I visited a maker of workshop equipment that sells to small machine shops and assembly rooms from a catalogue. Their customers lift castings, pumps and tools, mostly rent their halls, and may hang nothing from roof or walls. The catalogue needs a freestanding gantry crane system: columns on the floor, overhead runways, a travelling bridge and an electric hoist, worked by one person. The hoist must be the maker's own product with its own spares, not a resold one.

What they asked for:

- 500 kg wherever the hook reaches; runways 10 m long.
- A free bay of 11 x 5.5 m. The hook should cover at least 7.5 x 3.3 m of it.
- Ceilings run from 3.4 to 4.2 m, and one kit must suit all. Under 4.2 m the hook's seat must reach 2.5 m, with 2.4 m of lift.
- The floor is a 160 mm slab of C20/25 concrete, up to 20 mm out of level between columns.
- Delivery by small lorry: no piece over 6 m, 1.3 t in all.
- One person moves the full load sideways with 100 N at most, and a load left standing stays there. No beam under the load sags more than 1/350 of its span.
- Lifting at 7 m/min or faster, and 2.5 m/min or slower for placing.
- Lifting for a quarter of the shift, up to 120 starts an hour.
- Supply is 400 V three-phase, 50 Hz, with 1 kW of connected power.
- The load must stay up when power fails. A gross overload must not be lifted, the hook must stop by itself at both ends, and the operator needs an emergency stop.
- Dry indoor use, 5 to 40 °C.

They expect 150 cranes a year. The catalogue price should be about 14,000 euros, so making one may cost 7,000 at most. Processes and suppliers are open.

---

**What the load does to the frame**

The payload pulls with 500 x 9.81 = 4.9 kN. With the hoist it is about 530 kg. The worst runway load comes with the hoist at one end of the bridge, 1,961 mm from the middle, with the runways 2,030 mm from it. One runway then takes (1,961 + 2,030) / 4,060 = 98% of that, plus half the bridge: about 5.5 kN.

**Six columns, not four**

Four columns would leave a 9.75 m span, and even the heavy runway chosen below would sag about 130 mm there. A third pair halves the span to 4,875 mm. The feet measure 4,980 mm across the bay, and the runways with their caps 10,000 mm.

A one-piece column would need a new length for each ceiling. I choose two telescoping steel tubes, 154 x 114 and 140 x 100 mm, with slots every 50 mm. The arms' top is at 3,770 mm and comes down by up to 900 mm. Steel packers and set screws take up the play between the tubes. Levelling bolts under each arm let the gap between their plates vary from 30 to 75 mm, which covers the floor.

Each runway hangs 305 mm inside its columns. At the middle, 6.3 kN including the runway's weight gives 1.9 kNm, or about 25 MPa in the slotted upper tube, against a yield of 355. Walls of 5 mm are therefore enough for the standing load; sway and fatigue at the slots are still to be worked out. Walls of 8 mm would add about 280 kg to an estimated 1,150 kg and break the 1.3 t limit. Square ties join opposite arms.

**A runway that stays flat enough to park on**

A 140 mm steel I-beam would be no heavier, but its open flanges collect dust and it needs a second track for the cable. An extruded 6063 profile, 70 x 145 mm, encloses the wheels, guides the cable shoes and takes the hanger nuts. Its metal lies in two heavy flanges, which gives I = 11.8 million mm4. The sag is 0.015 x 5,480 x 4,875³ / (70,000 x 11.8 million) = 11.5 mm, plus 0.5 mm from its own weight: about 1/405.

That holds only if the runway is continuous over the middle arm. The lorry limits pieces to 6 m, so each runway is two halves of 4,996 mm. Left separate, they would sag 16 mm, or 1/305. A 400 mm plate above the lips and a bar below clamp both halves into one beam. Friction at the lips must carry over 20 kN there, which has to be worked out before release; if it slips, the joint needs dowels.

**A light bridge with a steel back**

The bridge is pushed by hand, so its weight counts. Its 70 x 105 mm aluminium rail alone would sag about 27 mm in the middle, 1/148. A perforated steel spine, 100 mm high, is bolted through the rail's closed upper channel. If friction at the bolts keeps the two from slipping, they sag about 5 mm together.

**Trolleys that neither jam nor tip**

Travel motors would add two drives, cables and controls. The cost aim rules them out, and one person may manage this load: about 606 kg moving at an estimated 1.2% rolling resistance is 71 N on the level. Acetal wheels of 60 mm run on 6001 bearings, and guide rollers run in the slot.

Rigid bridge ends would jam when one end leads. Each end therefore hangs on a gimbal: a block that rocks on trunnions, a headed pin on a 51104 thrust bearing, and two straps. At the swivel the load goes through the pin's head and a cross axle, so no thread hangs in tension. Below, two shoulder screws at each end carry the bridge in shear.

The hoist trolley has a 64 mm wheelbase. With a rigid hoist, a 10 degree swing would pull 0.9 kN at 196 mm below the wheel tracks. That is 177 Nm, where 5.2 kN x 32 mm = 166 Nm lifts two wheels. One greased sleeve, 38 mm below the tracks, cuts it to 34 Nm.

**Lifting 500 kg with under a kilowatt**

A 5 x 15.3 mm chain in one fall runs over a five-pocket wheel, 153 mm a turn. The load needs 4,905 N x 24.35 mm = 119 Nm. A pole-changing motor, with bought stator and rotor, gives 0.72 kW at 2,800 rpm, or 2.46 Nm. Through 53.5:1 at an estimated 94% this is 123 Nm, at 8 m/min. The slow winding gives 2 m/min.

Two stages of straight teeth in case-hardened steel give that ratio. Helical gears would be quieter, but would load the small bearings endways.

A slip clutch set to 3.1 Nm, about 130% of the load's torque, refuses an overload. The 4.7 Nm spring brake sits on the gear side of the clutch, so once set it holds the load whatever the clutch does. With the brake open, a badly worn clutch alone could let the load sink until the button is released. An inductive sensor in the gear cover therefore counts the six holes of the first gear, 43 a second at full speed and 11 at creep. If they come 30% faster than at full speed, or for 0.3 s at less than half the rate of the chosen speed, the control board drops all contactors and the brake sets. A dead sensor stops the hoist too. The hoist can't go on sale until this has stopped a full load with the clutch slackened on purpose. A geared switch stops the hook at both ends.

**Processes for 150 a year**

Steelwork is laser-cut, sawn and welded, mostly without dedicated tools. The grooved lower tube, 154 x 114 mm, is not a stock size and must be rolled to order. The hoist body is sand-cast in A356 and milled, because a die-casting tool would not pay at this volume. This needs draft, even walls and bosses on the parting's draw. Both rails are extruded, and about 3.6 km of profile a year pays for their dies. Shafts are turned and ground. The fan hood, cable duct and pendant socket are printed in nylon. The cable shoes, 3,300 a year, justify a mould. The control cover, chain box and pendant halves also have moulds, which pay back slowly.

Hook, chain, the motor's stator and rotor, brake magnet, bearings, speed sensor and switchgear are bought.

**Power that follows the hook**

A flat 4 x 1.5 mm² cable hangs in loops from 16 shoes on one runway and six on the bridge. Stacked, the 16 shoes take 640 mm, so stops keep the trolleys clear of them. The bridge loops are 300 mm deep, so that a buffer and not the cable ends the travel. Control runs at 24 V. The brake opens only when the main contactor and a direction contactor have both closed.

**Erection and service**

The upper tubes are 2,030 mm long, so under a 4.2 m ceiling they must go into the lower ones before these are stood up. Anchor the columns, draw out and bolt the upper tubes, set the arms level, then fit the ties. Clamp up the runways, run in the shoes and then the bridge, and close the ends with buffers and caps. Hang the hoist on two clipped pins, reeve the chain and set the clutch through its port with the test load. The brake gap is reset with three threaded sleeves, and the motor unplugs.

**Check against the brief**

- Load of 500 kg everywhere: to be tested. The motor has only about 3% over the load's torque, so low voltage needs a trial, and perhaps a larger gear ratio.
- Nothing on roof or walls: met, with six anchored feet. Own hoist: met, as its housing, gears, shafts and clutch are the maker's own.
- Runway and bay: met, 10.0 x 4.98 m in 11 x 5.5 m. Hook coverage: met, 8.59 x 3.68 m against 7.5 x 3.3 m.
- Ceilings: met, arms' top from 2.87 to 3.77 m. Hook's seat: met, 2.79 m at the highest setting against 2.5 m. Lift: met, 2.75 m against 2.4 m. Lower settings lose hook height, and the pendant hangs lower.
- Slab: not shown. The model has only the studs' upper ends, so anchors must be chosen, worked out for 160 mm of C20/25 and tested. Out of level by 20 mm: met.
- Longest piece: met, 4,996 mm of 6 m. Mass: met by the 1,150 kg estimate.
- Push of 100 N and a parked load that stays: to be tested. Under the trolley the runway slopes by an estimated 0.4% at most, against 1.2% rolling resistance. Uphill the two add up to about 95 N. The cable shoes' drag must still be added; past 100 N, harder wheels are needed.
- Sag: about 1/405 on the runway and 1/800 on the bridge, but not shown against 1/350 until the grip of the splice and of the spine's bolts is worked out and tested. A 1/450 limit would need a deeper profile.
- Speeds: met at nominal motor speed, 8 and 2 m/min against 7 and 2.5.
- Duty: to be tested, since the fan turns slowly at creep speed. Supply of 400 V, three-phase, 50 Hz: met. Connected power of 1 kW: to be tested, as it needs about 74% motor efficiency, which the winding's supplier must confirm.
- Load held without power, overload, end stops and emergency stop: provided, to be tested.
- Dry indoor use at 5 to 40 °C: dry use is met, but the control covers have no gaskets, so damp rooms are excluded. The temperature range is to be tested.
- Cost: not costed, so the 7,000 euros aren't shown until every piece is priced. Hand travel, the cast body and mostly untooled steelwork serve it. The heavy runway and the moulds work against it.

The empty hoist leans about 4 degrees on its single pivot. The pivot keeps the wheels down, but the lean stays open: the buyer must be asked, or the weight balanced under the pivot.

design.py (build123d, millimetres) builds the pieces and their assembly, and ends with product, the parts list, where each made piece names the folder of its shop programs. Part 1 of 5:

FILE: design.py
"""Freestanding bridge crane, 500 kg, 10 m: six telescopic columns, two runways, a bridge on gimbals and an electric chain hoist."""
import math
from collections import defaultdict, namedtuple
from contextlib import contextmanager
from functools import cache

from build123d import *


# ---------------------------------------------------------------- layout
BAY, ROW, HEIGHT = 4875, 2335, 3770  # column pitch, half the distance between the rows, top of the arms
GAUGE = 2030  # half the distance between the runways
BRIDGE_X, HOIST_Y = -1800, 270  # where bridge and hoist stand
PAYLOAD, LEAD, PIN_PRESS = 500, 0.4, 0.02  # kg; the chamfer that leads into a seat; how much a hole is under a dowel that nothing else holds

# ---------------------------------------------------------------- columns, arms and ties
FOOT_L, FOOT_W, FOOT_T, ANCHOR_X, ANCHOR_Y = 240, 310, 12, 95, 125
FOOT_HOLE = 10  # a small hole between the two outer anchors
LOWER = (114, 154, 5, 16)  # width, depth, wall, corner radius
UPPER = (100, 140, 5, 12)  # wall
LOWER_L, UPPER_L = 2410, 2030
GROOVE_Y, GROOVE_R, GROOVE_DEPTH = 28, 4, 1.5  # two grooves along each wide face
LOCK_Z, LOCK_SPAN, LOCK_STEP = 1565, 800, 16  # lowest locking bolt, distance to the upper one, rise of the crossing bolts; they carry in shear, and their nuts are only snug
PACKER_L, PACKER_W, PACKER_T, PACKER_LIP = 890, 60, 2, 8  # they line two faces of the lower tube, and leave the upper one 2 mm of play each way
JACK_X, JACK_Y, JACK_INSET, JACK_L = 26, 45, 40, 10  # set screws in the other two faces take up that play, whatever the tubes' tolerance
SLOT_W, SLOT_L, SLOT_PITCH, SLOTS = 13, 28, 50, 35
ISOLATOR_X, ISOLATOR_Z, ISOLATOR_PITCH, GLAND_X, EARTH_DROP, CLIPS_Z = 22, 1300, 124, -20, 110, (1750, 2300, 3100)
HEAD_L, HEAD_W, HEAD_T, LEVEL_X, LEVEL_Y, LEVEL_GAP = 190, 250, 10, 70, 97, 60
ARM_W, ARM_H, ARM_L, ARM_TAIL, ARM_T, WEB_T = 82, 160, 580, 138, 8, 5  # IPE 160, built up from plate
END_X, END_Z = 25, 50
TIE_Z, TIE_W, TIE_WALL, TIE_L = 3685, 45, 3, 2800
SLEEVE_W, SLEEVE_H, SLEEVE_T, SLEEVE_L, SLEEVE_AXIS = 51.4, 52, 3, 1200, 26
TIE_SLOT_L, TIE_SLOT_W, TIE_SLOT_PITCH, TIE_SLOT_FIRST, TIE_SLOTS = 100, 11, 118, 72, 7
ARM_Z = HEIGHT - ARM_H
HEAD_Z = ARM_Z - 2 * HEAD_T - LEVEL_GAP
UPPER_Z = HEAD_Z - UPPER_L
ARM_END = ROW + ARM_TAIL - ARM_L
TIE_BOLTS = [ARM_END - ARM_T - TIE_SLOT_FIRST - TIE_SLOT_PITCH * k for k in range(TIE_SLOTS - 3, TIE_SLOTS)]

# ---------------------------------------------------------------- rails and hangers
RAIL_W, RAIL_WEB, LEDGE, RAIL_SLOT, CHAMBER, TOP_SLOT, TOP_GROOVE = 70, 7, 14, 20, 61.5, 14, 4
RUNWAY_H, RUNWAY_LIP, RUNWAY_CHANNEL, RUNWAY_CHANNEL_W = 145, 14, 14, 32
TRACK_RISE = 25  # the runway's lower flange is so much thicker than the bridge rail's, and its trolleys and stops stand so much higher
SHOE_GROOVE = (46, 4.5)  # width and height of the groove in that flange, in which the shoes' heads slide
RUNWAY_L = 4996  # each runway is spliced under the middle arm
BRIDGE_H, BRIDGE_LIP, BRIDGE_CHANNEL, BRIDGE_L = 105, 10, 12, 4232
SADDLE_L, SADDLE_W, SADDLE_T, HANGER_X = 150, 50, 25, 55
SUNK_HOLE, SUNK_HEAD = 10.5, 22.4  # ISO 10642 M10: one in the middle of each saddle holds it and its nut on the rail while this is lifted
CLAW_TOE, CLAW_HEEL, CLAW_W, CLAW_T, CLAW_FOOT, CLAW_HOLE = 28, 20, 36, 28, 11, 13
BAR_W, BAR_T, SPLICE_L, SPLICE_T, SPLICE_SCREWS, SPLICE_PIN_Y = 30, 12, 400, 10, (110, 170), 22
CAP_T, CAP_SKIRT, CAP_PLAY = 2, 18, 0.1
RUNWAY_STOP, BRIDGE_STOP, STOP_Z, STOP_HOLE = 45, 30, 38, 10.5
STOP_BOX, STOP_W = (-20, 10, -18.5, 36.5), 55.7  # the block about its bolt, which draws the rail's webs onto its faced ends
BUFFER_D, BUFFER_L, BUFFER_STUD, BUFFER_RISE = 40, 30, 10, 2  # two stop the empty bridge from 0.7 m/s in about 10 mm
BUFFER_NOSE = BUFFER_L - STOP_BOX[0]
RUNWAY_STORE, BRIDGE_STORE = 4150, 1840  # stops that keep the trolleys off the stacked shoes, which pass under them
RUNWAY_Z = ARM_Z - SADDLE_T - RUNWAY_H
RUNWAY_STOP_Z = STOP_Z + TRACK_RISE
BRIDGE_Z = 3245

# ---------------------------------------------------------------- trolleys and gimbals
WHEEL_D, WHEEL_W, WHEEL_Y, WHEEL_HUB, AXLE_D, AXLE_PRESS = 60, 14, 24, (32, 4.5), 16, 0.05
WHEEL_PRESS = 0.15  # acetal takes up next to no water, so the wheel still grips its bearing at 40 C in damp air
BLADE_T, BLADE_TOP, NOSE_TOP, ROLLER_D, ROLLER_H = 10, 66, 44, 19.2, 10  # the rollers stay free where a stop's bolt narrows the slot
ROLLER_PIN, ROLLER_PIN_DEPTH = (4, 45), 48  # it leaves 3 mm of blade on each side, and reaches past the roller into the lower jaw
LONG_NOSE, LONG_AXLE, LONG_ROLLER = 205, 140, 186
SHORT_NOSE, SHORT_AXLE, SHORT_ROLLER = 75, 32, 64
CARRIER_T, CARRIER_TOP, CARRIER_BOTTOM, CARRIER_END, CARRIER_BOLT = 6, -8, -58, 152, (135, -26)
CARRIER_GAP, BLOCK_L, BLOCK_H, BLOCK_Z = 74, 50, 22, -27  # the swivel block rocks between the carrier plates
TRUNNION_BUSH, TRUNNION_COLLAR, TRUNNION_PLAY = (12, 14, CARRIER_T), (20, 1), 0.3
SWIVEL_BEARING, SWIVEL_HEAD, THRUST = (20, 35, 10), (28, 5), (17, 30, 9)  # 51104, the swivel pin's head, the hook's 51103
THRUST_SEAT, THRUST_DEPTH, PIVOT_HOLE, PIVOT_SHOULDER = THRUST[1] + 0.02, 4, 12.1, 16
TRIM = 5  # the swivels stand so far toward the motor: empty or loaded, the bridge hangs within a degree of level, and the hoist stays between its wheels
CROSS_W, CROSS_H, SWAY_Z, SWAY_D = 32, 30, -55, 12  # the cross head, about the axle of the straps; it stays 20 over the rail
STRAP_W, STRAP_T, STRAP_PLAY, STRAP_TAIL, PIVOT_Z = 50, 12, 0.3, 28, 18
CHEEK_W, CHEEK_H, CHEEK_T, CHEEK_BOLT = 70, 98, 18, 20
BRACKET_T, BRACKET_GAP = 4, BLADE_T + 0.5
SWING_Z, SWING_D, SWING_BORE = -24, 16, 10.2  # the hoist swings on one sleeve in the blade, so that a swinging load can't tip the short trolley
AXLE_Z = LEDGE + WHEEL_D / 2
CHANNEL_Z = BRIDGE_H - BRIDGE_LIP - BRIDGE_CHANNEL / 2  # height of the bolts through the bridge's top channel
CROSS_L = RAIL_W + 2 * CHEEK_T
STRAP_X = CROSS_L / 2 + STRAP_PLAY
STRAP_L = RUNWAY_Z + SWAY_Z - BRIDGE_Z - PIVOT_Z

# ---------------------------------------------------------------- spine: welded from strips
SPINE_T, SPINE_H, MODULE, MODULES = 3, 97, 400, 6
SPINE_FLAT, SPINE_RUN, SPINE_SLOPE = 60, 565, 9.5
TAB_L, TAB_SLOPE, TAB_DROP, TAB_BOLT, SPINE_LAP, TIP_TAB = 130, 22, 28, 45, 4, 535
WINDOW_W, WINDOW_H, WINDOW_PITCH, WINDOW_Z, END_WINDOW = 58, 42, 60, 50, (150, 30)
SIGN_L, SIGN_H, SIGN_T = 490, 75, 1.5
SPINE_HALF = MODULE * MODULES / 2
SPINE_TABS = [MODULE * k - SPINE_HALF for k in range(MODULES + 1)]
SPINE_BOLTS = [y + s * TAB_BOLT for y in [-SPINE_HALF - TIP_TAB, *SPINE_TABS, SPINE_HALF + TIP_TAB] for s in (-1, 1)]

# ---------------------------------------------------------------- festoons
SHOE_L, SHOE_T, SHOE_PLAY, SHOE_HEAD, SHOE_WING, SHOE_DROP, SHOE_DRAFT, SHOE_GRIP = 40, 3, 0.3, 22, 20, 36, 0.7, 0.3
SHOE_SIDE_PLAY = 0.6  # on each side of the neck, which must pass under the stops
CABLE_W, CABLE_T, FEED_D, SADDLE_R = 15, 5, 10, 12.5  # flat cable H07VVH6-F 4 G 1.5, which bends at three thicknesses between stacked shoes; the round feed
CLAMP_L, CLAMP_W, CLAMP_H, CLAMP_SCREW = 30, 46, 32, 17  # each festoon starts in a clamp, and the bridge's also tows the runway's
RUNWAY_SHOES = [-1435 + 385 * k for k in range(16)]
BRIDGE_SHOES = [555 + 245 * k for k in range(6)]
RUNWAY_CLAMP, BRIDGE_CLAMP, RUNWAY_LOOP = 4770, 2055, 535
BRIDGE_LOOP = 300  # 4.2 m of cable, where loops of 210 would stop the hoist 0.9 m before its buffer

# ---------------------------------------------------------------- hoist
# Its pieces are drawn with Z along the shafts toward the motor, Y up, and the origin on the load chain at the wheel's height.
HOIST_Z = 3063
BODY_BOX, BODY_R, BODY_HALF, PARTING, DRAFT = (-108, 100, -73, 73), 18, 76, -24, 1
BULKHEAD, BODY_WALL, BULGE_R, BOSS_R, BODY_FLAT = (-36, -24), 9, 57, 8, -70.5
LUG_X, LUG_Y, LUG_R, LUG_HALF, LUG_GAP = 62, 89, 15, 24, BRACKET_GAP + 2 * BRACKET_T + 0.6
CASE_SCREWS = [(x, s * y) for x, y in ((-88, 64), (88, 61)) for s in (-1, 1)]  # all four clear the motor
CASE_DOWELS = [(-99, 30), (91, -36)]  # gear cover and motor flange have a hole for the first, and a slot for the second
DOWEL_SLOT = 7  # its length, along the line between the dowels
MODULE_M, SHIFT, BACKLASH, TEETH = 1.25, 0.4, 0.05, (11, 72, 12, 98)
FIRST_Z, SECOND_Z, FIRST_BORE, SECOND_BORE, SECOND_HUB = (-73, -61), (-58, -38), 12, 23, (40, 6)
CHAIN_D, CHAIN_PITCH, CHAIN_W, POCKETS = 5, 15.3, 17, 5  # load chain EN 818-7, 5 x 15.3
WHEEL_OD, WHEEL_HALF, POCKET_W, LINK_ROOT, LINK_GAP = 54, 13, 18, 30, 6.5
# From a pocket's floor up: height over the axis, and half the straight between its round ends. The flanks clear the arc on which a link swings in and out.
POCKET_FLANK = [(20.2, 3), (22.7, 4.2), (24, 6), (25, 8.4), (28.5, 10.6)]
CHAIN_R = round(POCKETS * CHAIN_PITCH / math.pi, 1)
OUTPUT, MOTOR = (CHAIN_R, 0), (-48, 0)
FIRST_CENTRES, SECOND_CENTRES = MODULE_M * sum(TEETH[:2]) / 2, MODULE_M * sum(TEETH[2:]) / 2
SPREAD = OUTPUT[0] - MOTOR[0]
LAY_ANGLE = math.acos((SECOND_CENTRES**2 + SPREAD**2 - FIRST_CENTRES**2) / (2 * SECOND_CENTRES * SPREAD))
LAY = (OUTPUT[0] - SECOND_CENTRES * math.cos(LAY_ANGLE), -SECOND_CENTRES * math.sin(LAY_ANGLE))
GUIDE_BOX, GUIDE_T, GUIDE_SPIGOT, GUIDE_LIP = (-42, 42, -62, 47), 22, (58, 8), 40
GUIDE_BOLTS, GUIDE_DOWELS, SWITCH_EARS = [(-31, 33), (31, 33), (0, -44)], [(-13, 40), (13, 40), (0, -55)], [(-34, 18), (34, -18)]
WAY_R, LINK_WAY, FLAT_WAY, LINK_DEEP = 23.8, 20, 8.5, 9.5  # the cross-shaped way of the chain, which sways 2.2 mm as the five pockets turn
WAY_EASE = (6, (22.6, -31), (16.5, -19))  # width, start and end of the cut that opens the way's inner edge toward the wheel
STRIPPER_HALF, STRIPPER_KNEE, STRIPPER_TIP, STRIPPER_T = 13.7, -24, (13, -9.5), 6
ENTRY_BOX, ENTRY_T, ENTRY_SCREWS = (-16, 68, -19, 19), 4, [(CHAIN_R, -11), (CHAIN_R, 11)]
ENTRY_CROSS = ((19.6, 6.2), (18.6, 8))  # for the upright and the flat links: narrower than the guide, so that this plate takes a side pull
CASE_HOLE, DOWEL_D, COUNTERBORE, SEAL_SEATS, SHAFT_WAY, FLANGE_WAY_D, GUIDE_HOLE, GUIDE_R = 6.6, 6, (11, 6.5), (17, 19), 26, 10, 8.5, 6
SEAL_CAP = (16, 4)  # it shuts the way through which an anvil backs the lay shaft's bearing
GEAR_COVER_BOX, GEAR_COVER_T, FLANGE_BOX, FLANGE_T = (-110, 100, -75, 75), 12, (-106, 98, -72, 72), 16
MOTOR_W, MOTOR_R, MOTOR_L, MOTOR_SPIGOT, TIE_SCREW = 116, 14, 132, (105, 2.5), 46
FIN_PITCH, FIN_GAP, FIN_DEPTHS, SHIELD_W, SHIELD_T = 10, 5, (3, 3.5, 6, 9), 112, 16
STATOR_D, STATOR_BORE, PACK_L, WINDING_L, AIR_GAP, ROTOR_BORE = 100, 54, 90, 18, 0.3, 18
FAN_D, FAN_Z, FAN_L, HOOD_Z, HOOD_L, HOOD_T, HOOD_SCREW = 100, 243, 18, 214, 56, 2.5, (26, 232)
HOOD_W, HOOD_R = MOTOR_W + 10, 30  # inside: its corners sit on the housing's, and the air leaves along the fins through 5 mm a side
CLUTCH_Z, LINING_D, LINING_T, CLUTCH_T, CLUTCH_D, CLUTCH_PINS, CLUTCH_SLEEVE = (6, 58), 54, 2.5, 4, 78, 32.5, 20
CLUTCH_FLANGE, RING_T, CLUTCH_SLOT, DRIVER_Z = 5, 3, (5.2, 2, 48), (62, 75)  # the slot's width, depth and end
CLUTCH_SPRING = (3, 27, 4, 37, 23)  # wire, outside, coils, free and fitted length: 209 N and 3.1 Nm, 130% of the load's; 1 mm of wear leaves 121%
CLUTCH_NUT, NUT_HOLES, DRIVER_PIN = (40, 8), 10, 40  # the driver's pins find their holes while the motor still stands 19 mm off
CLUTCH_PORT, PORT_AT, PORT_COVER, PORT_SCREW = (52, 16), (MOTOR[0], 14), (60, 46, 2), 17  # a rod turns the nut through the underside, with the test load on
BRAKE_D, BRAKE_PCD, BRAKE_DISC, BRAKE_PLATE_T, ARMATURE_T, BRAKE_GAP, MAGNET_L = 87, 72, (60, 6), 2, 5.2, 0.2, 23.8  # size 06: the gap is reset before it reaches 0.5
BRAKE_SPRING, BRAKE_SPRING_R = (1.3, 8, 7, 19.1, 16), 17  # wire, outside, coils, free and fitted length: six give 257 N and 4.7 Nm, twice the load's
SLEEVE_NOSE, SLEEVE_THREAD, SLEEVE_HEAD, SLEEVE_BORE = (6.5, 13), (8, 1, 35), (10, 37, 41), 4.3  # diameter and end; with pitch; across flats, start and end
PANEL_T, HOUSING_BOX, HOUSING_CHIN, HOUSING_L, HOUSING_NOSE, HOUSING_T = 6, (-104, 136, -68, 68), (0, -128), 97, (26, 20), 3
HOUSING_STEP, HOUSING_COLLAR, HOUSING_BLENDS = (45, 150, 61, 80), 22, (12, 2)  # the top steps down on the far side, behind a collar; radii at knee and nose
HOUSING_SCREWS, PILLAR_L = [(-88, 52), (120, 52), (120, -44), (-16, -112)], 90
CONTACTORS, CONTACTOR, CONTACTOR_EAR = [(x, y) for x in (30, 77) for y in (-30, 30)], (45, 57, 49), (17, 23)
DOWN, UP, SPEED, MAIN = CONTACTORS
TRANSFORMER_AT, TRANSFORMER, TRANSFORMER_FOOT = (-52, -96), (60, 50, 58), 37
BOARD_W, BOARD_T, BOARD_HOLE, BOARD_BORE, STANDOFF_L = 94, 1.6, 41, 4.3, 50
PANEL_SCREWS, EARTH_SCREW, DUCT_WAY, PENDANT_WAY = [(77, -30), (77, 30)], (118, -32), (117, 4), (-92, -84)
DUCT_GROMMET, PENDANT_GROMMET = (26, 23), (10, 7.5)  # hole in the panel, bore
DUCT_BOX, DUCT_END, DUCT_SCREWS, SUPPLY_GLAND, MOTOR_WAY = (88, 136, -54, 68), 70, [(-36, -50), (-36, 30)], (30, 0), (-16, 50)
LIMIT_WAY, MOTOR_SOCKET_X, MOTOR_PLUG = (12, 50), 99, (19, 11, 37)  # the plug: diameter, and its two ends from the socket's flange
SENSOR_AT, SENSOR, SENSOR_GAP = (1, -47), (8, 30), 1  # diameter and length; it counts the first gear's holes, and shows a slipping clutch
PHASE_RELAY_AT, PHASE_RELAY, PHASE_RELAY_EAR = (-45, -59), (60, 17.5, 56), 36
FLANGE_WAY, LEAD_CHANNEL, SETTING_PLUG, MOTOR_EARTH = (MOTOR[0] + 31, -31), (64, 7, 9), (32, 0), (45, -46)  # the channel keeps the motor's lead off the clutch
SOCKET_BOX, SOCKET_Z, SOCKET_SCREWS, PENDANT_AT = (-134, -80, -104, 22), (-76, -28), [(5, -48), (-35, -48)], (-112, -58)
RELIEF_AT, RELIEF_PAD, PENDANT_RELIEF = (-106.5, -16, -63), 12, (-18, -60)  # where the cord's steel wires are screwed to the body and to the pendant
BOX_X, BOX_Z, BOX_DEPTH, BOX_T, BOX_LEAN = (32, 166), (-60, 60), 150, 2.5, 9  # 1.9 l for 0.7 l of chain; the leaning wall sheds it to the middle and clears the hook
BOX_SCREWS = [(x, s * (BOX_Z[1] + 8)) for x in (52, 72) for s in (-1, 1)]
CHAIN_STOP, CHAIN_STOP_AT = (45, 26), (120, -10)  # clamped on the slack end, so that the chain can't run out; it lies across the box, and passes its mouth beside the duct
PENDANT_TOP, PENDANT, BUTTONS, CORD_D, CORD_Z = 1620, (70, 80, 285), (96, 158, 206), 13, 35
PENDANT_NECK = (44, 10)  # the collar round the cord: across and high
PENDANT_T, PENDANT_JOINT, PENDANT_SCREW = 3.5, 51, (24, 122)
POST_PLAY, POST_SLOT = 0.4, 2  # the two posts at the cord locate the halves; the far ones lie in seats so much longer, as the halves shrink unlike
HOOK_Z, CUP_D, CUP_H, CUP_BORE, CUP_FLOOR, CHAIN_PIN_Z = 2731, 52, 60, 38, 6, 54
CUP_THREAD, HOOK_PIN, HOOK_PIN_Z, CHAIN_PIN = (36, 36, 49), (4, 24), 30.5, (5.97, 36.6)  # M36 x 1.5, from and to, whose core lets a socket reach the hook's nut; the pin through that nut
HOOK_THREAD, HOOK_HOLE, CASTLE_NUT = 16, THRUST[0] + 0.1, (13, 19, 22, 4.5)  # DIN 935: height of hexagon and nut, crown, slots
ANCHOR_PLUG, ANCHOR_RIM, ANCHOR_NECK, HOOK_BUFFER = 22, 5, (24, 8), (32, 38)
COVER_FACE = -BODY_HALF - GEAR_COVER_T
PANEL_FACE = COVER_FACE - PANEL_T
MOTOR_Z = BODY_HALF + FLANGE_T
PACK_Z = MOTOR_Z + (MOTOR_L - PACK_L) / 2
SHIELD_Z = MOTOR_Z + MOTOR_L

# ---------------------------------------------------------------- standard parts
PITCH = {3: 0.5, 4: 0.7, 5: 0.8, 6: 1, 8: 1.25, 10: 1.5, 12: 1.75, 16: 2, 20: 1.5, 25: 1.5, 36: 1.5}
HEX = {5: (8, 3.5, 4.7, 6.2), 8: (13, 5.3, 6.8, 9.2), 10: (16, 6.4, 8.4, 11.4), 12: (18, 7.5, 10.8, 14.4), 16: (24, 10, 14.8, 0)}  # across flats, head, nut, lock nut
CAP_HEAD = {4: (7, 3), 5: (8.5, 4), 6: (10, 5), 8: (13, 6)}  # head, key
WAVE_WASHER, WEDGE_WASHER = (4.3, 9, 0.5), (4.4, 7.6, 1.8)  # for M4: DIN 137 B, pressed flat, and a DIN 25201 pair
BEARINGS = {6000: (10, 26, 8), 6001: (12, 28, 8), 6005: (25, 47, 12), 6202: (15, 35, 11)}
SEATS = {number: outside - 0.02 for number, (_, outside, _) in BEARINGS.items()}  # N7, where an outer ring has a shoulder on one side only
KEYS = {3: (3, 1.8, 1.4), 4: (4, 2.5, 1.8), 5: (5, 3, 2.3), 8: (7, 4, 3.3)}  # DIN 6885: height, depth in the shaft, depth in the hub

ON_BASE = (Align.CENTER, Align.CENTER, Align.MIN)
X, Y, Z = Vector(1, 0, 0), Vector(0, 1, 0), Vector(0, 0, 1)
Bore = namedtuple("Bore", "at along d depth kind sink", defaults=("drill", 0))  # kind: drill, ream, dowel, tap or blind tap


# ================================================================ features
def facing(point, way):
    """A place at a point, with its Z along a direction."""
    return Plane(origin=Vector(point), z_dir=way).location


def pilot_depth(bore):
    """How deep a hole is drilled: past the thread or the reamed length if it is blind."""
    return bore.depth + {"blind tap": 3 * PITCH.get(bore.d, 0), "dowel": 1}.get(bore.kind, 0)


def drill(bores):
    """Cuts holes in the piece that is being built. Threads are plain, at the major diameter."""
    for bore in {b[2:]: b for b in bores}.values():
        with Locations(*[facing(b.at, b.along) for b in bores if b[2:] == bore[2:]]):
            Cylinder(bore.d / 2, bore.depth, align=ON_BASE, mode=Mode.SUBTRACT)
            if pilot_depth(bore) > bore.depth:
                Cylinder((bore.d - (PITCH[bore.d] if "tap" in bore.kind else 0.2)) / 2, pilot_depth(bore), align=ON_BASE, mode=Mode.SUBTRACT)
            if bore.sink:
                Cone(bore.sink / 2, bore.d / 2, (bore.sink - bore.d) / 2, align=ON_BASE, mode=Mode.SUBTRACT)


def figure(points, plane=Plane.XY, holes=()):
    """A sketch through corners (x, y) or (x, y, radius), less round holes (x, y, diameter)."""
    with BuildSketch(plane) as sketch:
        with BuildLine():
            Polyline(*[p[:2] for p in points], close=True)
        make_face()
        for radius in {p[2] for p in points if len(p) > 2}:
            corners = [p[:2] for p in points if p[2:] == (radius,)]
            fillet([v for v in sketch.vertices() if any(math.dist((v.X, v.Y), c) < 1e-4 for c in corners)], radius)
        for x, y, d in holes:
            with Locations((x, y)):
                Circle(d / 2, mode=Mode.SUBTRACT)
    return sketch.sketch


def corners(box, radius=0, inset=0):
    x0, x1, y0, y1 = box
    tail = (radius,) if radius else ()
    return [(x0 + inset, y0 + inset, *tail), (x1 - inset, y0 + inset, *tail), (x1 - inset, y1 - inset, *tail), (x0 + inset, y1 - inset, *tail)]


def centred(length, width):
    return (-length / 2, length / 2, -width / 2, width / 2)


def mirrored(half):
    """An outline from its right half."""
    return [*half, *[(-p[0], *p[1:]) for p in reversed(half)]]


def four(x, y, about=(0, 0)):
    return [(about[0] + i * x, about[1] + j * y) for i in (-1, 1) for j in (-1, 1)]


def ring_of(radius, count, start=0, about=(0, 0)):
    return [(about[0] + radius * math.cos(a), about[1] + radius * math.sin(a)) for a in (math.radians(start + 360 * k / count) for k in range(count))]


def direction(a, b):
    return math.degrees(math.atan2(b[1] - a[1], b[0] - a[0]))


def stepped(z, steps, lead=0.5):
    """The outline (radius, z) of a shaft that starts at z and runs through steps (diameter, end), with a chamfer at each end."""
    line = []
    for d, end in steps:
        line += [(d / 2, z), (d / 2, end)]
        z = end
    (r0, z0), (r1, z1) = line[0], line[-1]
    return [(r0 - lead, z0), (r0, z0 + lead), *line[1:-1], (r1, z1 - lead), (r1 - lead, z1)]


def bored(d, z0, z1, lead=0.5):
    """The outline (radius, z) of a bore with a lead-in at each end."""
    return [(d / 2 + lead, z0), (d / 2, z0 + lead), (d / 2, z1 - lead), (d / 2 + lead, z1)]


def section(outside, inside=None):
    """Half the section of a turned piece."""
    return figure([*outside, *reversed(inside or [(0, outside[0][1]), (0, outside[-1][1])])], Plane.XZ)


def rod(d, z0, z1, at=(0, 0), mode=Mode.ADD):
    """A cylinder along Z in the piece that is being built."""
    with Locations((*at, min(z0, z1))):
        Cylinder(d / 2, abs(z1 - z0), align=ON_BASE, mode=mode)


def block(box, z0, z1, radius=0, mode=Mode.ADD):
    extrude(figure(corners(box, radius), Plane.XY.offset(z0)), z1 - z0, dir=Z, mode=mode)


def seat(d, mouth, floor, at=(0, 0), lead=LEAD):
    """A bore along Z with a lead-in at its mouth."""
    rod(d, mouth, floor, at, Mode.SUBTRACT)
    with Locations(facing((*at, mouth), Z if floor > mouth else -Z)):
        Cone(d / 2 + lead, d / 2, lead, align=ON_BASE, mode=Mode.SUBTRACT)


def centre_holes(outline):
    """The 60 degree centres in both ends of a shaft that is ground between them."""
    with Locations(facing((0, 0, outline[0][1]), Z), facing((0, 0, outline[-1][1]), -Z)):
        Cone(1.5, 0.1, 1.4 * math.sqrt(3), align=ON_BASE, mode=Mode.SUBTRACT)


def key_seat(d, width, length, z, side=1):
    """A closed keyway on the +X or the -X side of a shaft."""
    with BuildSketch(Plane.YZ.offset(side * (d / 2 - KEYS[width][1]))) as way:
        with Locations((0, z)):
            SlotOverall(length, width, rotation=90)
    extrude(way.sketch, side * width, mode=Mode.SUBTRACT)


def keyway(d, width, z0, z1):
    block((0, d / 2 + KEYS[width][2], -width / 2, width / 2), z0, z1, mode=Mode.SUBTRACT)


def tip_diameter(teeth, shift):
    return MODULE_M * (teeth + 2 + 2 * shift)


def gear_outline(teeth, shift, z):
    """Involute teeth of 20 degrees, the first on +X."""
    pressure, pitch = math.radians(20), MODULE_M * teeth / 2
    base, tip = pitch * math.cos(pressure), tip_diameter(teeth, shift) / 2
    root = tip - 2.25 * MODULE_M
    involute = lambda a: math.tan(a) - a
    half = lambda r: (MODULE_M * (math.pi / 2 + 2 * shift * math.tan(pressure)) - BACKLASH) / (2 * pitch) + involute(pressure) - involute(math.acos(min(base / r, 1)))
    low = max(base, root + 0.3 * MODULE_M)
    flank = [(r, half(r)) for r in (low + (tip - low) * k / 4 for k in range(5))]
    foot = (root, min(flank[0][1] + 0.25 * MODULE_M / root, 0.93 * math.pi / teeth))
    edges = []
    for k in range(teeth):
        spot = lambda r, a: (r * math.cos(2 * math.pi * k / teeth + a), r * math.sin(2 * math.pi * k / teeth + a), z)
        for side in (-1, 1):
            edges.append(Edge.make_line(spot(foot[0], side * foot[1]), spot(flank[0][0], side * flank[0][1])))
            for part in [flank[:3], flank[2:]] if teeth < 20 else [flank[::2]]:
                edges.append(Edge.make_three_point_arc(*[spot(r, side * a) for r, a in part]))
        edges.append(Edge.make_line(spot(tip, -flank[-1][1]), spot(tip, flank[-1][1])))
        edges.append(Edge.make_line(spot(*foot), spot(root, 2 * math.pi / teeth - foot[1])))
    return Face(Wire.combine(edges)[0])


def cut_teeth(teeth, shift, z0, z1):
    """Leaves the teeth standing on a blank between two heights."""
    rim = Wire.make_circle(tip_diameter(teeth, shift) / 2 + 1, Plane.XY.offset(z0))
    extrude(Face(rim, [gear_outline(teeth, shift, z0).outer_wire()]), z1 - z0, dir=Z, mode=Mode.SUBTRACT, clean=False)


def tube_section(width, depth, wall, radius):
    with BuildSketch() as sketch:
        RectangleRounded(width, depth, radius)
        RectangleRounded(width - 2 * wall, depth - 2 * wall, radius - wall, mode=Mode.SUBTRACT)
    return sketch.sketch


# ================================================================ columns, arms and ties
def make_base_plate():
    with BuildPart() as part:
        holes = [*[(x, y, 18) for x, y in four(ANCHOR_X, ANCHOR_Y)], (0, ANCHOR_Y, FOOT_HOLE)]
        extrude(figure(corners(centred(FOOT_L, FOOT_W), 3), holes=holes), FOOT_T, dir=Z)
    return part.part


JACK_BORES = [Bore((*spot, LOCK_Z - FOOT_T + z), way, 10, LOWER[2] + 4, "tap") for z in (JACK_INSET, LOCK_SPAN - JACK_INSET) for s in (-1, 1)
              for spot, way in (((LOWER[0] / 2, s * JACK_Y), -X), ((s * JACK_X, LOWER[1] / 2), -Y))]
LOWER_BORES = [
    *JACK_BORES,
    *[Bore((0, s * LOWER[1] / 2, LOCK_Z - FOOT_T + z), -s * Y, SLOT_W, LOWER[2] + 1) for z in (0, LOCK_SPAN) for s in (-1, 1)],
    *[Bore((s * LOWER[0] / 2, 0, LOCK_Z + LOCK_STEP - FOOT_T + z), -s * X, SLOT_W, LOWER[2] + 1) for z in (0, LOCK_SPAN) for s in (-1, 1)],
    *[Bore((ISOLATOR_X, LOWER[1] / 2, ISOLATOR_Z - FOOT_T + z), -Y, 5, LOWER[2] + 2, "tap") for z in (ISOLATOR_PITCH / 2, -ISOLATOR_PITCH / 2, -EARTH_DROP)],
]


def make_lower_tube():
    with BuildPart() as part:
        extrude(tube_section(*LOWER), LOWER_L)
        for spot in four(LOWER[0] / 2 + GROOVE_R - GROOVE_DEPTH, GROOVE_Y):
            rod(2 * GROOVE_R, 0, LOWER_L, spot, Mode.SUBTRACT)
        drill(LOWER_BORES)
    return part.part


FIRST_SLOT = LOCK_Z - UPPER_Z - (SLOT_L - SLOT_W) / 2 - 0.5  # the tube rests on the bolts with the slots' upper ends


def make_upper_tube():
    with BuildPart() as part:
        extrude(tube_section(*UPPER), UPPER_L)
        for plane, rise in ((Plane.XZ, 0), (Plane.YZ, LOCK_STEP)):
            with BuildSketch(plane):
                with Locations(*[(0, FIRST_SLOT + rise + SLOT_PITCH * k) for k in range(SLOTS)]):
                    SlotOverall(SLOT_L, SLOT_W, rotation=90)
            extrude(amount=UPPER[1], both=True, mode=Mode.SUBTRACT)
    return part.part


PACKER_TOP = FOOT_T + LOWER_L + 2 * PACKER_T


def packer_holes(rise):
    return [(PACKER_TOP - LOCK_Z - z - rise, 0, SLOT_W + 0.5) for z in (0, LOCK_SPAN)]


def make_packer(rise=0):
    """It hangs by its lip in the lower tube's mouth, where its bend leads the upper tube in."""
    t = PACKER_T
    with BuildPart() as part:
        extrude(figure([(0, 0, 2 * t), (PACKER_L, 0), (PACKER_L, t), (t, t, t), (t, PACKER_LIP), (0, PACKER_LIP)], Plane.XZ), PACKER_W / 2, both=True)
        for x, y, d in packer_holes(rise):
            rod(d, 0, t, (x, y), Mode.SUBTRACT)
    return part.part


def make_side_packer():
    return make_packer(LOCK_STEP)


def make_head_plate():
    with BuildPart() as part:
        extrude(figure(corners(centred(HEAD_L, HEAD_W), 3), holes=[(x, y, 17.5) for x, y in four(LEVEL_X, LEVEL_Y)]), HEAD_T, dir=Z)
    return part.part


def make_arm_flange():
    with BuildPart() as part:
        Box(ARM_W, ARM_L - 2 * ARM_T, ARM_T, align=ON_BASE)
    return part.part


def make_arm_web():
    with BuildPart() as part:
        Box(ARM_L - 2 * ARM_T, ARM_H - 2 * ARM_T, WEB_T, align=ON_BASE)
    return part.part


def make_end_plate():
    with BuildPart() as part:
        extrude(figure(corners(centred(ARM_W, ARM_H)), holes=[(x, y, 11) for x, y in four(END_X, END_Z)]), ARM_T, dir=Z)
    return part.part


TIE_SLOT_X = [TIE_SLOT_FIRST + TIE_SLOT_PITCH * k for k in range(TIE_SLOTS)]


def channel(width, height, wall, plane):
    """A folded U, its back on the sketch's X axis, with an inside radius of one thickness."""
    return figure(mirrored([(width / 2, 0, 2 * wall), (width / 2, height), (width / 2 - wall, height), (width / 2 - wall, wall, wall)]), plane)


def make_tie_sleeve():
    with BuildPart() as part:
        extrude(channel(SLEEVE_W, SLEEVE_H, SLEEVE_T, Plane.YZ), SLEEVE_L, dir=X)
        with BuildSketch(Plane.XZ):
            with Locations(*[(x, SLEEVE_AXIS) for x in TIE_SLOT_X]):
                SlotOverall(TIE_SLOT_L, TIE_SLOT_W)
        extrude(amount=SLEEVE_W, both=True, mode=Mode.SUBTRACT)
    return part.part


TIE_SECTION = (TIE_W, TIE_W, TIE_WALL, 2 * TIE_WALL)
TIE_BORES = [Bore((TIE_W / 2, 0, s * y), -X, 10.5, TIE_W + 1) for y in TIE_BOLTS for s in (-1, 1)]


def make_tie_tube():
    with BuildPart() as part:
        extrude(tube_section(*TIE_SECTION), TIE_L / 2, both=True)
        drill(TIE_BORES)
    return part.part


# ================================================================ rails and hangers
def rail_section(height, lip, room, runway):
    """Running chamber and slot below. The runway has its metal in two heavy flanges, with the shoes' groove in the lower and a slotted nut channel
    in the upper one; the bridge rail has a closed channel that cross bolts can't squeeze."""
    side, inner, slot, nut, floor = RAIL_W / 2, RAIL_W / 2 - RAIL_WEB, RAIL_SLOT / 2, RUNWAY_CHANNEL_W / 2, height - lip - room
    track, back, over = LEDGE + (TRACK_RISE if runway else 0), SHOE_GROOVE[0] / 2, LEDGE + SHOE_GROOVE[1]
    top = [(nut, floor, 1), (nut, height - lip, 1), (TOP_SLOT / 2, height - lip, 1)] if runway else [(TOP_SLOT / 2, height - TOP_GROOVE, 1)]
    groove = [(slot, LEDGE, 1), (back, LEDGE, 1), (back, over, 1), (slot, over, 1)] if runway else []
    half = [*top, (TOP_SLOT / 2, height, 1), (side, height, 3), (side, 0, 3), (slot, 0, 1), *groove, (slot, track, 1), (inner, track, 1), (inner, track + CHAMBER, 1)]
    with BuildSketch(Plane.YZ) as sketch:
        add(figure(mirrored(half)))
        if not runway:
            add(figure(corners((-inner, inner, floor, height - lip), 1)), mode=Mode.SUBTRACT)
    return sketch.sketch


def clamp_bores(x):
    return [Bore((x, s * CLAMP_SCREW, 0), Z, 5, 9.5, "blind tap") for s in (-1, 1)]


RUNWAY_SECTION, BRIDGE_SECTION = (RUNWAY_H, RUNWAY_LIP, RUNWAY_CHANNEL, True), (BRIDGE_H, BRIDGE_LIP, BRIDGE_CHANNEL, False)
RUNWAY_BORES = [
    *[Bore((x, -RAIL_W / 2, RUNWAY_STOP_Z), Y, STOP_HOLE, RAIL_W + 1) for x in (RUNWAY_STORE, RUNWAY_L - RUNWAY_STOP)],
    *[Bore((0, s * SPLICE_PIN_Y, LEDGE / 2), X, 6, 16, "ream", 6.8) for s in (-1, 1)],
    *clamp_bores(RUNWAY_CLAMP),
]
BRIDGE_BORES = [
    *[Bore((x, -RAIL_W / 2, STOP_Z), Y, STOP_HOLE, RAIL_W + 1) for x in (BRIDGE_STOP - BRIDGE_L / 2, BRIDGE_STORE, BRIDGE_L / 2 - BRIDGE_STOP)],
    *[Bore((x, -RAIL_W / 2, CHANNEL_Z), Y, 8.5, RAIL_W + 1) for x in SPINE_BOLTS + [x + y for x, y in four(GAUGE, CHEEK_BOLT)]],
    *clamp_bores(BRIDGE_CLAMP),
]


def make_runway():
    with BuildPart() as part:
        extrude(rail_section(*RUNWAY_SECTION), RUNWAY_L, dir=X)
        drill(RUNWAY_BORES)
    return part.part


def make_bridge_rail():
    with BuildPart() as part:
        extrude(rail_section(*BRIDGE_SECTION), BRIDGE_L / 2, dir=X, both=True)
        drill(BRIDGE_BORES)
    return part.part


def hanger_bores(thick):
    return [Bore((s * HANGER_X, 0, thick / 2), -Z, 13, thick + 1, "drill", 14) for s in (-1, 1)]


def saddle_bores(thick):
    return [*hanger_bores(thick), Bore((0, 0, thick / 2), -Z, SUNK_HOLE, thick + 1, "drill", SUNK_HEAD)]


def bar_taps(d, places):
    return [Bore((x, 0, BAR_T / 2), -Z, d, BAR_T + 4, "tap", d + 1) for x in places]


SPLICE_X = [s * x for x in SPLICE_SCREWS for s in (-1, 1)]
NUT_BORES = bar_taps(12, (-HANGER_X, HANGER_X)) + bar_taps(10, [0])
SPLICE_BORES = NUT_BORES + bar_taps(10, SPLICE_X)
SPLICE_PLATE_BORES = hanger_bores(SPLICE_T) + [Bore((x, 0, SPLICE_T / 2), -Z, SUNK_HOLE, SPLICE_T + 1, "drill", SUNK_HEAD if x else SUNK_HOLE + 1) for x in (0, *SPLICE_X)]


def saddle(thick):
    with BuildPart() as part:
        Box(SADDLE_L, SADDLE_W, thick)
        drill(saddle_bores(thick))
    return part.part


def make_hanger_saddle():
    return saddle(SADDLE_T)


def make_splice_saddle():
    return saddle(SADDLE_T - SPLICE_T)


def make_splice_plate():
    """With the splice bar it clamps the lips of both halves, so that the runway bends as one beam."""
    with BuildPart() as part:
        Box(SPLICE_L, SADDLE_W, SPLICE_T)
        drill(SPLICE_PLATE_BORES)
    return part.part


def make_slot_nut():
    with BuildPart() as part:
        Box(SADDLE_L, BAR_W, BAR_T)
        drill(NUT_BORES)
    return part.part


def make_splice_bar():
    with BuildPart() as part:
        Box(SPLICE_L, BAR_W, BAR_T)
        drill(SPLICE_BORES)
    return part.part


CLAW_BOX = (-CLAW_TOE, CLAW_HEEL, -CLAW_W / 2, CLAW_W / 2)


def make_hanger_claw():
    """The heel stands on the saddle, the toe on the arm's flange."""
    with BuildPart() as part:
        block(CLAW_BOX, 0, CLAW_T)
        block((-CLAW_TOE, CLAW_HEEL - CLAW_FOOT, *CLAW_BOX[2:]), 0, ARM_T, mode=Mode.SUBTRACT)
        rod(CLAW_HOLE, 0, CLAW_T, mode=Mode.SUBTRACT)
    return part.part


CAP_W = RAIL_W + 2 * CAP_PLAY + 2 * CAP_T


def cap_side(height, stop, bolt_z=STOP_Z):
    """A skirt of an end cap, seen from the side, with its ear for the stop bolt."""
    ear, low, high = CAP_T + stop + 16, bolt_z - 18, bolt_z + 18
    if height == BRIDGE_H:
        return [(0, 0), (height, 0), (height, CAP_SKIRT), (height - 20, ear, 4), (0, ear, 4)]
    return [(0, 0), (height, 0), (height, CAP_SKIRT, 2), (high, CAP_SKIRT, 4), (high, ear, 8), (low, ear, 8), (low, CAP_SKIRT, 4), (0, CAP_SKIRT, 2)]


def end_cap(height, stop, bolt_z=STOP_Z):
    with BuildPart() as part:
        extrude(channel(CAP_W, 2 * stop + 20, CAP_T, Plane.YZ), height, dir=X)
        extrude(figure(cap_side(height, stop, bolt_z), Plane.XZ, [(bolt_z, CAP_T + stop, STOP_HOLE)]), CAP_W, dir=Y, both=True, mode=Mode.INTERSECT)
    return part.part


def make_runway_cap():
    return end_cap(RUNWAY_H, RUNWAY_STOP + CAP_T, RUNWAY_STOP_Z)


def make_bridge_cap():
    return end_cap(BRIDGE_H, BRIDGE_STOP + CAP_T)


# ================================================================ trolleys and gimbals
ROLLER_Z = (LEDGE - ROLLER_H) / 2

def nose(tip, roller):
    """A blade's end, from below: the notch for the guide roller, the face that meets the buffer, the back."""
    root, low, high = roller - ROLLER_D / 2 - 1.5, ROLLER_Z - 0.3, ROLLER_Z + ROLLER_H + 0.3
    return [(tip, low), (root, low), (root, high), (tip, high), (tip, NOSE_TOP, 2), (root, NOSE_TOP), (root - 8, BLADE_TOP, 6)]


def blade_bores(axle, roller):
    return [*[Bore((s * axle, AXLE_Z, BLADE_T / 2), -Z, AXLE_D, BLADE_T + 2, "ream", AXLE_D + 1) for s in (-1, 1)],
            *[Bore((s * roller, NOSE_TOP, 0), -Y, ROLLER_PIN[0], ROLLER_PIN_DEPTH) for s in (-1, 1)]]


LONG_BELLY = [(80, 0, 10), (112, -44, 10), (158, -44, 10), (LONG_NOSE, -8, 3)]  # from the runway's underside
LONG_BLADE = mirrored([*[(x, y - TRACK_RISE, radius) for x, y, radius in LONG_BELLY], *nose(LONG_NOSE, LONG_ROLLER)])
SHORT_BLADE = mirrored([(34, -42, 8), (SHORT_NOSE, -10, 3), *nose(SHORT_NOSE, SHORT_ROLLER)])
LONG_HOLES = [(s * CARRIER_BOLT[0], CARRIER_BOLT[1], 10.5) for s in (-1, 1)]
SHORT_BORES = [*blade_bores(SHORT_AXLE, SHORT_ROLLER), Bore((0, SWING_Z, BLADE_T / 2), -Z, SWING_D, BLADE_T + 2, "ream", SWING_D + 1)]


def make_runway_blade():
    with BuildPart() as part:
        extrude(figure(LONG_BLADE, holes=[(x, y - TRACK_RISE, d) for x, y, d in LONG_HOLES]), BLADE_T / 2, both=True)
        drill(blade_bores(LONG_AXLE, LONG_ROLLER))
    return part.part


def make_hoist_blade():
    with BuildPart() as part:
        extrude(figure(SHORT_BLADE), BLADE_T / 2, both=True)
        drill(SHORT_BORES)
    return part.part


COLLAR = WHEEL_Y - BEARINGS[6001][2]
CLIP_GROOVE, FAN_GROOVE, CLIP_END = (8, 1.1), (10, 1.3), 2.9  # DIN 6799
AXLE = stepped(-WHEEL_Y - CLIP_END, [(12, -COLLAR), (AXLE_D + AXLE_PRESS, COLLAR), (12, WHEEL_Y + CLIP_END)], 0.4)


def clip_groove(z0, z1, d, root=CLIP_GROOVE[0]):
    revolve(figure(corners((root / 2, d, min(z0, z1), max(z0, z1))), Plane.XZ), Axis.Z, mode=Mode.SUBTRACT)


def make_axle():
    with BuildPart() as part:
        revolve(section(AXLE), Axis.Z)
        for s in (-1, 1):
            clip_groove(s * WHEEL_Y, s * (WHEEL_Y + CLIP_GROOVE[1]), AXLE_D)
    return part.part


WHEEL_SEAT, WHEEL_FLOOR = (BEARINGS[6001][1] - WHEEL_PRESS) / 2, WHEEL_W - BEARINGS[6001][2]
WHEEL = ([*stepped(-WHEEL_HUB[1], [(WHEEL_HUB[0], 0)])[:2], (WHEEL_HUB[0] / 2, 0), *stepped(0, [(WHEEL_D, WHEEL_W)], 1)],
         [(11, -WHEEL_HUB[1]), (11, WHEEL_FLOOR), (WHEEL_SEAT, WHEEL_FLOOR), (WHEEL_SEAT, WHEEL_W - 0.5), (WHEEL_SEAT + 0.5, WHEEL_W)])
ROLLER = (stepped(0, [(ROLLER_D, ROLLER_H)]), [(ROLLER_PIN[0] / 2 + 0.1, z) for z in (0, ROLLER_H)])


def make_wheel():
    """Its hub reaches to the blade, so that it can't walk off its bearing."""
    with BuildPart() as part:
        revolve(section(*WHEEL), Axis.Z)
    return part.part


def make_guide_roller():
    with BuildPart() as part:
        revolve(section(*ROLLER), Axis.Z)
    return part.part


CARRIER_BORES = [Bore((0, BLOCK_Z, CARRIER_T), -Z, TRUNNION_BUSH[1], CARRIER_T + 2, "ream", TRUNNION_BUSH[1] + 0.8)]


def make_carrier_plate():
    outline = mirrored([(92, CARRIER_BOTTOM, 10), (CARRIER_END, -36, 8), (CARRIER_END, CARRIER_TOP, 4)])
    with BuildPart() as part:
        extrude(figure(outline, holes=LONG_HOLES), CARRIER_T, dir=Z)
        drill(CARRIER_BORES)
    return part.part


SPACER = (22, 5.5, (CARRIER_GAP - BLADE_T) / 2)  # outside, wall, length


def tube(d, wall, length):
    with BuildPart() as part:
        rod(d, 0, length)
        rod(d - 2 * wall, 0, length, mode=Mode.SUBTRACT)
    return part.part


STOP_BORES = [Bore((STOP_BOX[0], BUFFER_RISE, 0), X, 8, 19, "tap"), Bore((0, 0, STOP_W / 2), -Z, STOP_HOLE, STOP_W + 1)]


def make_stop_block():
    with BuildPart() as part:
        block(STOP_BOX, -STOP_W / 2, STOP_W / 2)
        drill(STOP_BORES)
    return part.part


def make_carrier_spacer():
    return tube(*SPACER)


BLOCK_HALF, TRUNNION_END = CARRIER_GAP / 2 - TRUNNION_PLAY - TRUNNION_COLLAR[1], CARRIER_GAP / 2 + CARRIER_T
TRUNNIONS = stepped(-TRUNNION_END, [(TRUNNION_BUSH[0] - 0.05, -BLOCK_HALF - TRUNNION_COLLAR[1]), (TRUNNION_COLLAR[0], BLOCK_HALF + TRUNNION_COLLAR[1]), (TRUNNION_BUSH[0] - 0.05, TRUNNION_END)], LEAD)
SWIVEL_SEAT, SWIVEL_HOLE = SWIVEL_BEARING[1] + 0.02, SWIVEL_BEARING[0] + 0.1
SWIVEL_FLOOR = BLOCK_Z + BLOCK_H / 2 - THRUST_DEPTH
SWIVEL_TOP = SWIVEL_FLOOR + SWIVEL_BEARING[2] - SWAY_Z


def make_swivel_block():
    """Its trunnions lie along the bridge, so that a pull along the runway tilts the bridge and bends nothing. Drawn with Z along them and Y up."""
    top = (0, BLOCK_H / 2, 0)
    with BuildPart() as part:
        block(centred(BLOCK_L, BLOCK_H), -BLOCK_HALF, BLOCK_HALF)
        revolve(section(TRUNNIONS), Axis.Z)
        drill([Bore(top, -Y, SWIVEL_SEAT, THRUST_DEPTH, "drill", SWIVEL_SEAT + 2 * LEAD), Bore(top, -Y, SWIVEL_HOLE, BLOCK_H)])
    return part.part


SWIVEL_PIN = stepped(-CROSS_H / 2, [(SWIVEL_BEARING[0] - 0.03, SWIVEL_TOP), (SWIVEL_HEAD[0], SWIVEL_TOP + SWIVEL_HEAD[1])], 1)
SWIVEL_PIN_BORES = [Bore((SWIVEL_BEARING[0] / 2, 0, 0), -X, SWAY_D, SWIVEL_BEARING[0] + 2, "ream")]


def make_swivel_pin():
    """Its head lies on the thrust bearing, and the straps' axle passes through its foot: no thread carries the bridge."""
    with BuildPart() as part:
        revolve(section(SWIVEL_PIN), Axis.Z)
        drill(SWIVEL_PIN_BORES)
    return part.part


CROSS_BORES = [Bore((CROSS_L / 2, 0, 0), -X, SWAY_D, CROSS_L + 2, "ream", SWAY_D + 1),
               Bore((TRIM, 0, CROSS_H / 2), -Z, SWIVEL_BEARING[0], CROSS_H + 2, "ream", SWIVEL_BEARING[0] + 1)]


def make_cross_head():
    with BuildPart() as part:
        block(centred(CROSS_L, CROSS_W), -CROSS_H / 2, CROSS_H / 2)
        drill(CROSS_BORES)
    return part.part


STRAP_AXLE_END, STRAP_THREAD = STRAP_X + STRAP_T + 14, 18
STRAP_AXLE = stepped(-STRAP_AXLE_END, [(10, -STRAP_X), (SWAY_D - 0.06, STRAP_X), (10, STRAP_AXLE_END)], 1)


def make_strap_axle():
    with BuildPart() as part:
        revolve(section(STRAP_AXLE), Axis.Z)
    return part.part


STRAP = mirrored([(STRAP_W / 2, -STRAP_L - STRAP_TAIL, 4), (STRAP_W / 2, -25, 10), (16, 3, 6), (7, 13, 6)])
STRAP_BORES = [Bore((0, y, STRAP_T), -Z, d, STRAP_T + 2, "ream") for y, d in ((0, 10.1), (-STRAP_L, PIVOT_HOLE))]


def make_gimbal_strap():
    with BuildPart() as part:
        extrude(figure(STRAP), STRAP_T, dir=Z)
        drill(STRAP_BORES)
    return part.part


CHEEK_BORES = [
    Bore((0, PIVOT_Z, CHEEK_T), -Z, 10, CHEEK_T + 3, "tap"),
    Bore((CHEEK_BOLT, CHANNEL_Z, CHEEK_T), -Z, 8.5, CHEEK_T + 1, "drill", 18),
    Bore((-CHEEK_BOLT, CHANNEL_Z, CHEEK_T), -Z, 8, CHEEK_T + 3, "tap"),
]
CHEEK_Y = (3, 3 + CHEEK_H)


def make_cheek():
    with BuildPart() as part:
        block((-CHEEK_W / 2, CHEEK_W / 2, *CHEEK_Y), 0, CHEEK_T)
        drill(CHEEK_BORES)
    return part.part


PIN_GRIP = 2 * LUG_HALF + 1
SUSPENSION_PIN = stepped(-3, [(AXLE_D, 0), (11.95, PIN_GRIP + CLIP_END)], 0.4)


def make_suspension_pin():
    """Two of these carry the hoist; they put no clamping force on its cast lugs."""
    with BuildPart() as part:
        revolve(section(SUSPENSION_PIN), Axis.Z)
        clip_groove(PIN_GRIP, PIN_GRIP + CLIP_GROOVE[1], AXLE_D)
    return part.part


def make_bracket_plate():
    pin = HOIST_Z + LUG_Y - BRIDGE_Z
    outline = mirrored([(LUG_X - 22, pin + 22, 10), (LUG_X - 12, pin - 14, 8), (LUG_X + 19, pin - 14, 12), (LUG_X + 8, pin + 24, 10), (32, -8, 8)])
    with BuildPart() as part:
        extrude(figure(outline, holes=[(0, SWING_Z, 10.5), *[(s * LUG_X, pin, 12.3) for s in (-1, 1)]]), BRACKET_T, dir=Z)
    return part.part


SWING_SLEEVE = (stepped(0, [(SWING_D - 0.06, BRACKET_GAP)], 0.3), [(SWING_BORE / 2, z) for z in (0, BRACKET_GAP)])


def make_swing_sleeve():
    """The bolt clamps both bracket plates on it; it goes in greased, and leaves the blade free between them."""
    with BuildPart() as part:
        revolve(section(*SWING_SLEEVE), Axis.Z)
    return part.part


# ================================================================ spine, sign and shoes
def window(x, y, way):
    return figure([(x - WINDOW_W / 2, y - way * WINDOW_H / 2, 2), (x + WINDOW_W / 2, y - way * WINDOW_H / 2, 2), (x, y + way * WINDOW_H / 2, 2)])


def tab(x):
    """A tab on the spine's lower edge, from left to right; y = 0 is the top of the rail."""
    return [(x - TAB_L / 2 - TAB_SLOPE, -SPINE_LAP), (x - TAB_L / 2, -TAB_DROP), (x + TAB_L / 2, -TAB_DROP), (x + TAB_L / 2 + TAB_SLOPE, -SPINE_LAP)]


def make_spine_side():
    edge = [p for x in SPINE_TABS for p in tab(x)][2:-2]
    outline = [(-SPINE_HALF, SPINE_H), (-SPINE_HALF, -TAB_DROP), *edge, (SPINE_HALF, -TAB_DROP), (SPINE_HALF, SPINE_H)]
    with BuildPart() as part:
        with BuildSketch():
            add(figure(outline, holes=[(x, CHANNEL_Z - BRIDGE_H, 8.5) for x in SPINE_BOLTS if abs(x) < SPINE_HALF]))
            for way, steps in ((1, (-2, 0, 2)), (-1, (-1, 1))):
                with Locations(*[(x + MODULE / 2 + k * WINDOW_PITCH, 0) for x in SPINE_TABS[:-1] for k in steps]):
                    add(window(0, WINDOW_Z, way), mode=Mode.SUBTRACT)
        extrude(amount=SPINE_T / 2, dir=Z, both=True)
    return part.part


SPINE_TIP = (SPINE_FLAT + SPINE_RUN, SPINE_H - SPINE_RUN * math.tan(math.radians(SPINE_SLOPE)))
SPINE_W = RAIL_W + 2 * SPINE_T


def make_spine_end_side():
    outline = [(0, SPINE_H), (0, -TAB_DROP), *tab(0)[2:], *tab(TIP_TAB)[:3], (SPINE_TIP[0], -SPINE_LAP), SPINE_TIP, (SPINE_FLAT, SPINE_H)]
    with BuildPart() as part:
        with BuildSketch():
            add(figure(outline, holes=[(x - SPINE_HALF, CHANNEL_Z - BRIDGE_H, 8.5) for x in SPINE_BOLTS if x > SPINE_HALF]))
            add(window(*END_WINDOW, -1), mode=Mode.SUBTRACT)
        extrude(amount=SPINE_T / 2, dir=Z, both=True)
    return part.part


def make_spine_top():
    with BuildPart() as part:
        Box(2 * SPINE_HALF, SPINE_W, SPINE_T, align=ON_BASE)
    return part.part


def make_spine_end_top():
    slope, tip = math.radians(SPINE_SLOPE), (SPINE_TIP[0], SPINE_TIP[1] - SPINE_H)
    outline = [(0, 0), (SPINE_FLAT, 0, SPINE_T), tip, (tip[0] + SPINE_T * math.sin(slope), tip[1] + SPINE_T * math.cos(slope)), (SPINE_FLAT + SPINE_T * math.tan(slope / 2), SPINE_T, 2 * SPINE_T), (0, SPINE_T)]
    with BuildPart() as part:
        extrude(figure(outline, Plane.XZ), SPINE_W / 2, both=True)
    return part.part


def make_name_plate():
    with BuildPart() as part:
        block(centred(SIGN_L, SIGN_H), 0, SIGN_T, 3)
    return part.part


SHOE_NECK = RAIL_SLOT / 2 - SHOE_SIDE_PLAY
SADDLE_TOP, SADDLE_HALF, SADDLE_SKIN, SADDLE_RIBS = -SHOE_DROP + 7, 10, 2.8, (2.3, 4.7)
CABLE_Z = SADDLE_TOP + CABLE_T / 2


def make_cable_shoe():
    """The head slides on the rail's ledges, the wings under them. The cable is threaded through the wide window, and pushed down between the jaws onto the saddle."""
    wall, top, wing, jaw, window = SHOE_NECK - SHOE_T, LEDGE + SHOE_T + 0.5, -SHOE_PLAY - SHOE_T, CABLE_W / 2 - SHOE_GRIP, CABLE_W / 2 + 0.7
    edge = SADDLE_TOP - SADDLE_R + math.sqrt(SADDLE_R**2 - SADDLE_HALF**2)
    outline = mirrored([(wall, LEDGE), (wall, wing), (window, -7), (window, -17), (jaw, -21), (jaw, -SHOE_DROP), (jaw + SHOE_T, -SHOE_DROP), (jaw + SHOE_T, -21), (window + SHOE_T, -17), (window + SHOE_T, wing),
                        (SHOE_WING, wing), (SHOE_WING, -SHOE_PLAY), (SHOE_NECK, -SHOE_PLAY), (SHOE_NECK, LEDGE), (SHOE_HEAD, LEDGE), (SHOE_HEAD, top)])
    side = mirrored([(12, -SHOE_DROP - 1), (SHOE_L / 2, -10), (SHOE_L / 2, top + 1)])
    with BuildPart() as saddle:
        with BuildSketch(Plane.XZ):
            with BuildLine():
                arc = ThreePointArc((-SADDLE_HALF, edge), (0, SADDLE_TOP), (SADDLE_HALF, edge))
                Polyline(arc @ 1, (SADDLE_HALF, edge - 1), (0, edge - 1.2), (-SADDLE_HALF, edge - 1), arc @ 0)
            make_face()
        extrude(amount=SHOE_WING, both=True)
        extrude(figure([(0, -17), (14, -16.5), (14, 16.5), (0, 17), (-14, 16.5), (-14, -16.5)]), SHOE_DROP + 1, dir=-Z, mode=Mode.INTERSECT)
        for y0, y1 in ((-SHOE_WING, -SADDLE_RIBS[1]), (-SADDLE_RIBS[0], SADDLE_RIBS[0]), (SADDLE_RIBS[1], SHOE_WING)):  # cored out to two ribs
            extrude(figure(corners((y0, y1, -SHOE_DROP - 1, SADDLE_TOP - SADDLE_SKIN)), Plane.YZ), SHOE_L / 2, both=True, taper=-SHOE_DRAFT, mode=Mode.SUBTRACT)
    with BuildPart() as part:
        extrude(figure(outline, Plane.YZ), SHOE_L / 2, both=True, taper=SHOE_DRAFT)
        extrude(figure(side, Plane.XZ), SHOE_HEAD + 1, both=True, mode=Mode.INTERSECT)
        add(saddle.part)
    return part.part


# ================================================================ hoist: housing
def cone_between(d, z0, z1, at, taper, mode=Mode.ADD):
    """A round boss or hollow that is d across at z0 and narrows toward z1 by the taper."""
    with Locations(facing((*at, z0), Z if z1 > z0 else -Z)):
        Cone(d / 2, d / 2 - abs(z1 - z0) * math.tan(math.radians(taper)), abs(z1 - z0), align=ON_BASE, mode=mode)


def drawn(box, radius, z0, z1, taper, inset=0, mode=Mode.ADD):
    """A rounded block or hollow that has the box's size at z0 and narrows toward z1 by the taper."""
    less = abs(z1 - z0) * math.tan(math.radians(taper))
    loft([figure(corners(box, radius - k, inset + k), Plane.XY.offset(z)) for k, z in ((0, z0), (less, z1))], ruled=True, mode=mode)


@cache
def body_skin(stock=0):
    """The outside of the hoist's body, with the bulge round the first gear."""
    with BuildPart() as part:
        for end in (-1, 1):
            drawn(BODY_BOX, BODY_R, PARTING, end * (BODY_HALF + stock), DRAFT)
        cone_between(2 * BULGE_R, PARTING, -BODY_HALF - stock, LAY, DRAFT)
    return part.part


GUIDE_PAD = (OUTPUT[0] - 41, OUTPUT[0] + 41, -54, 46)
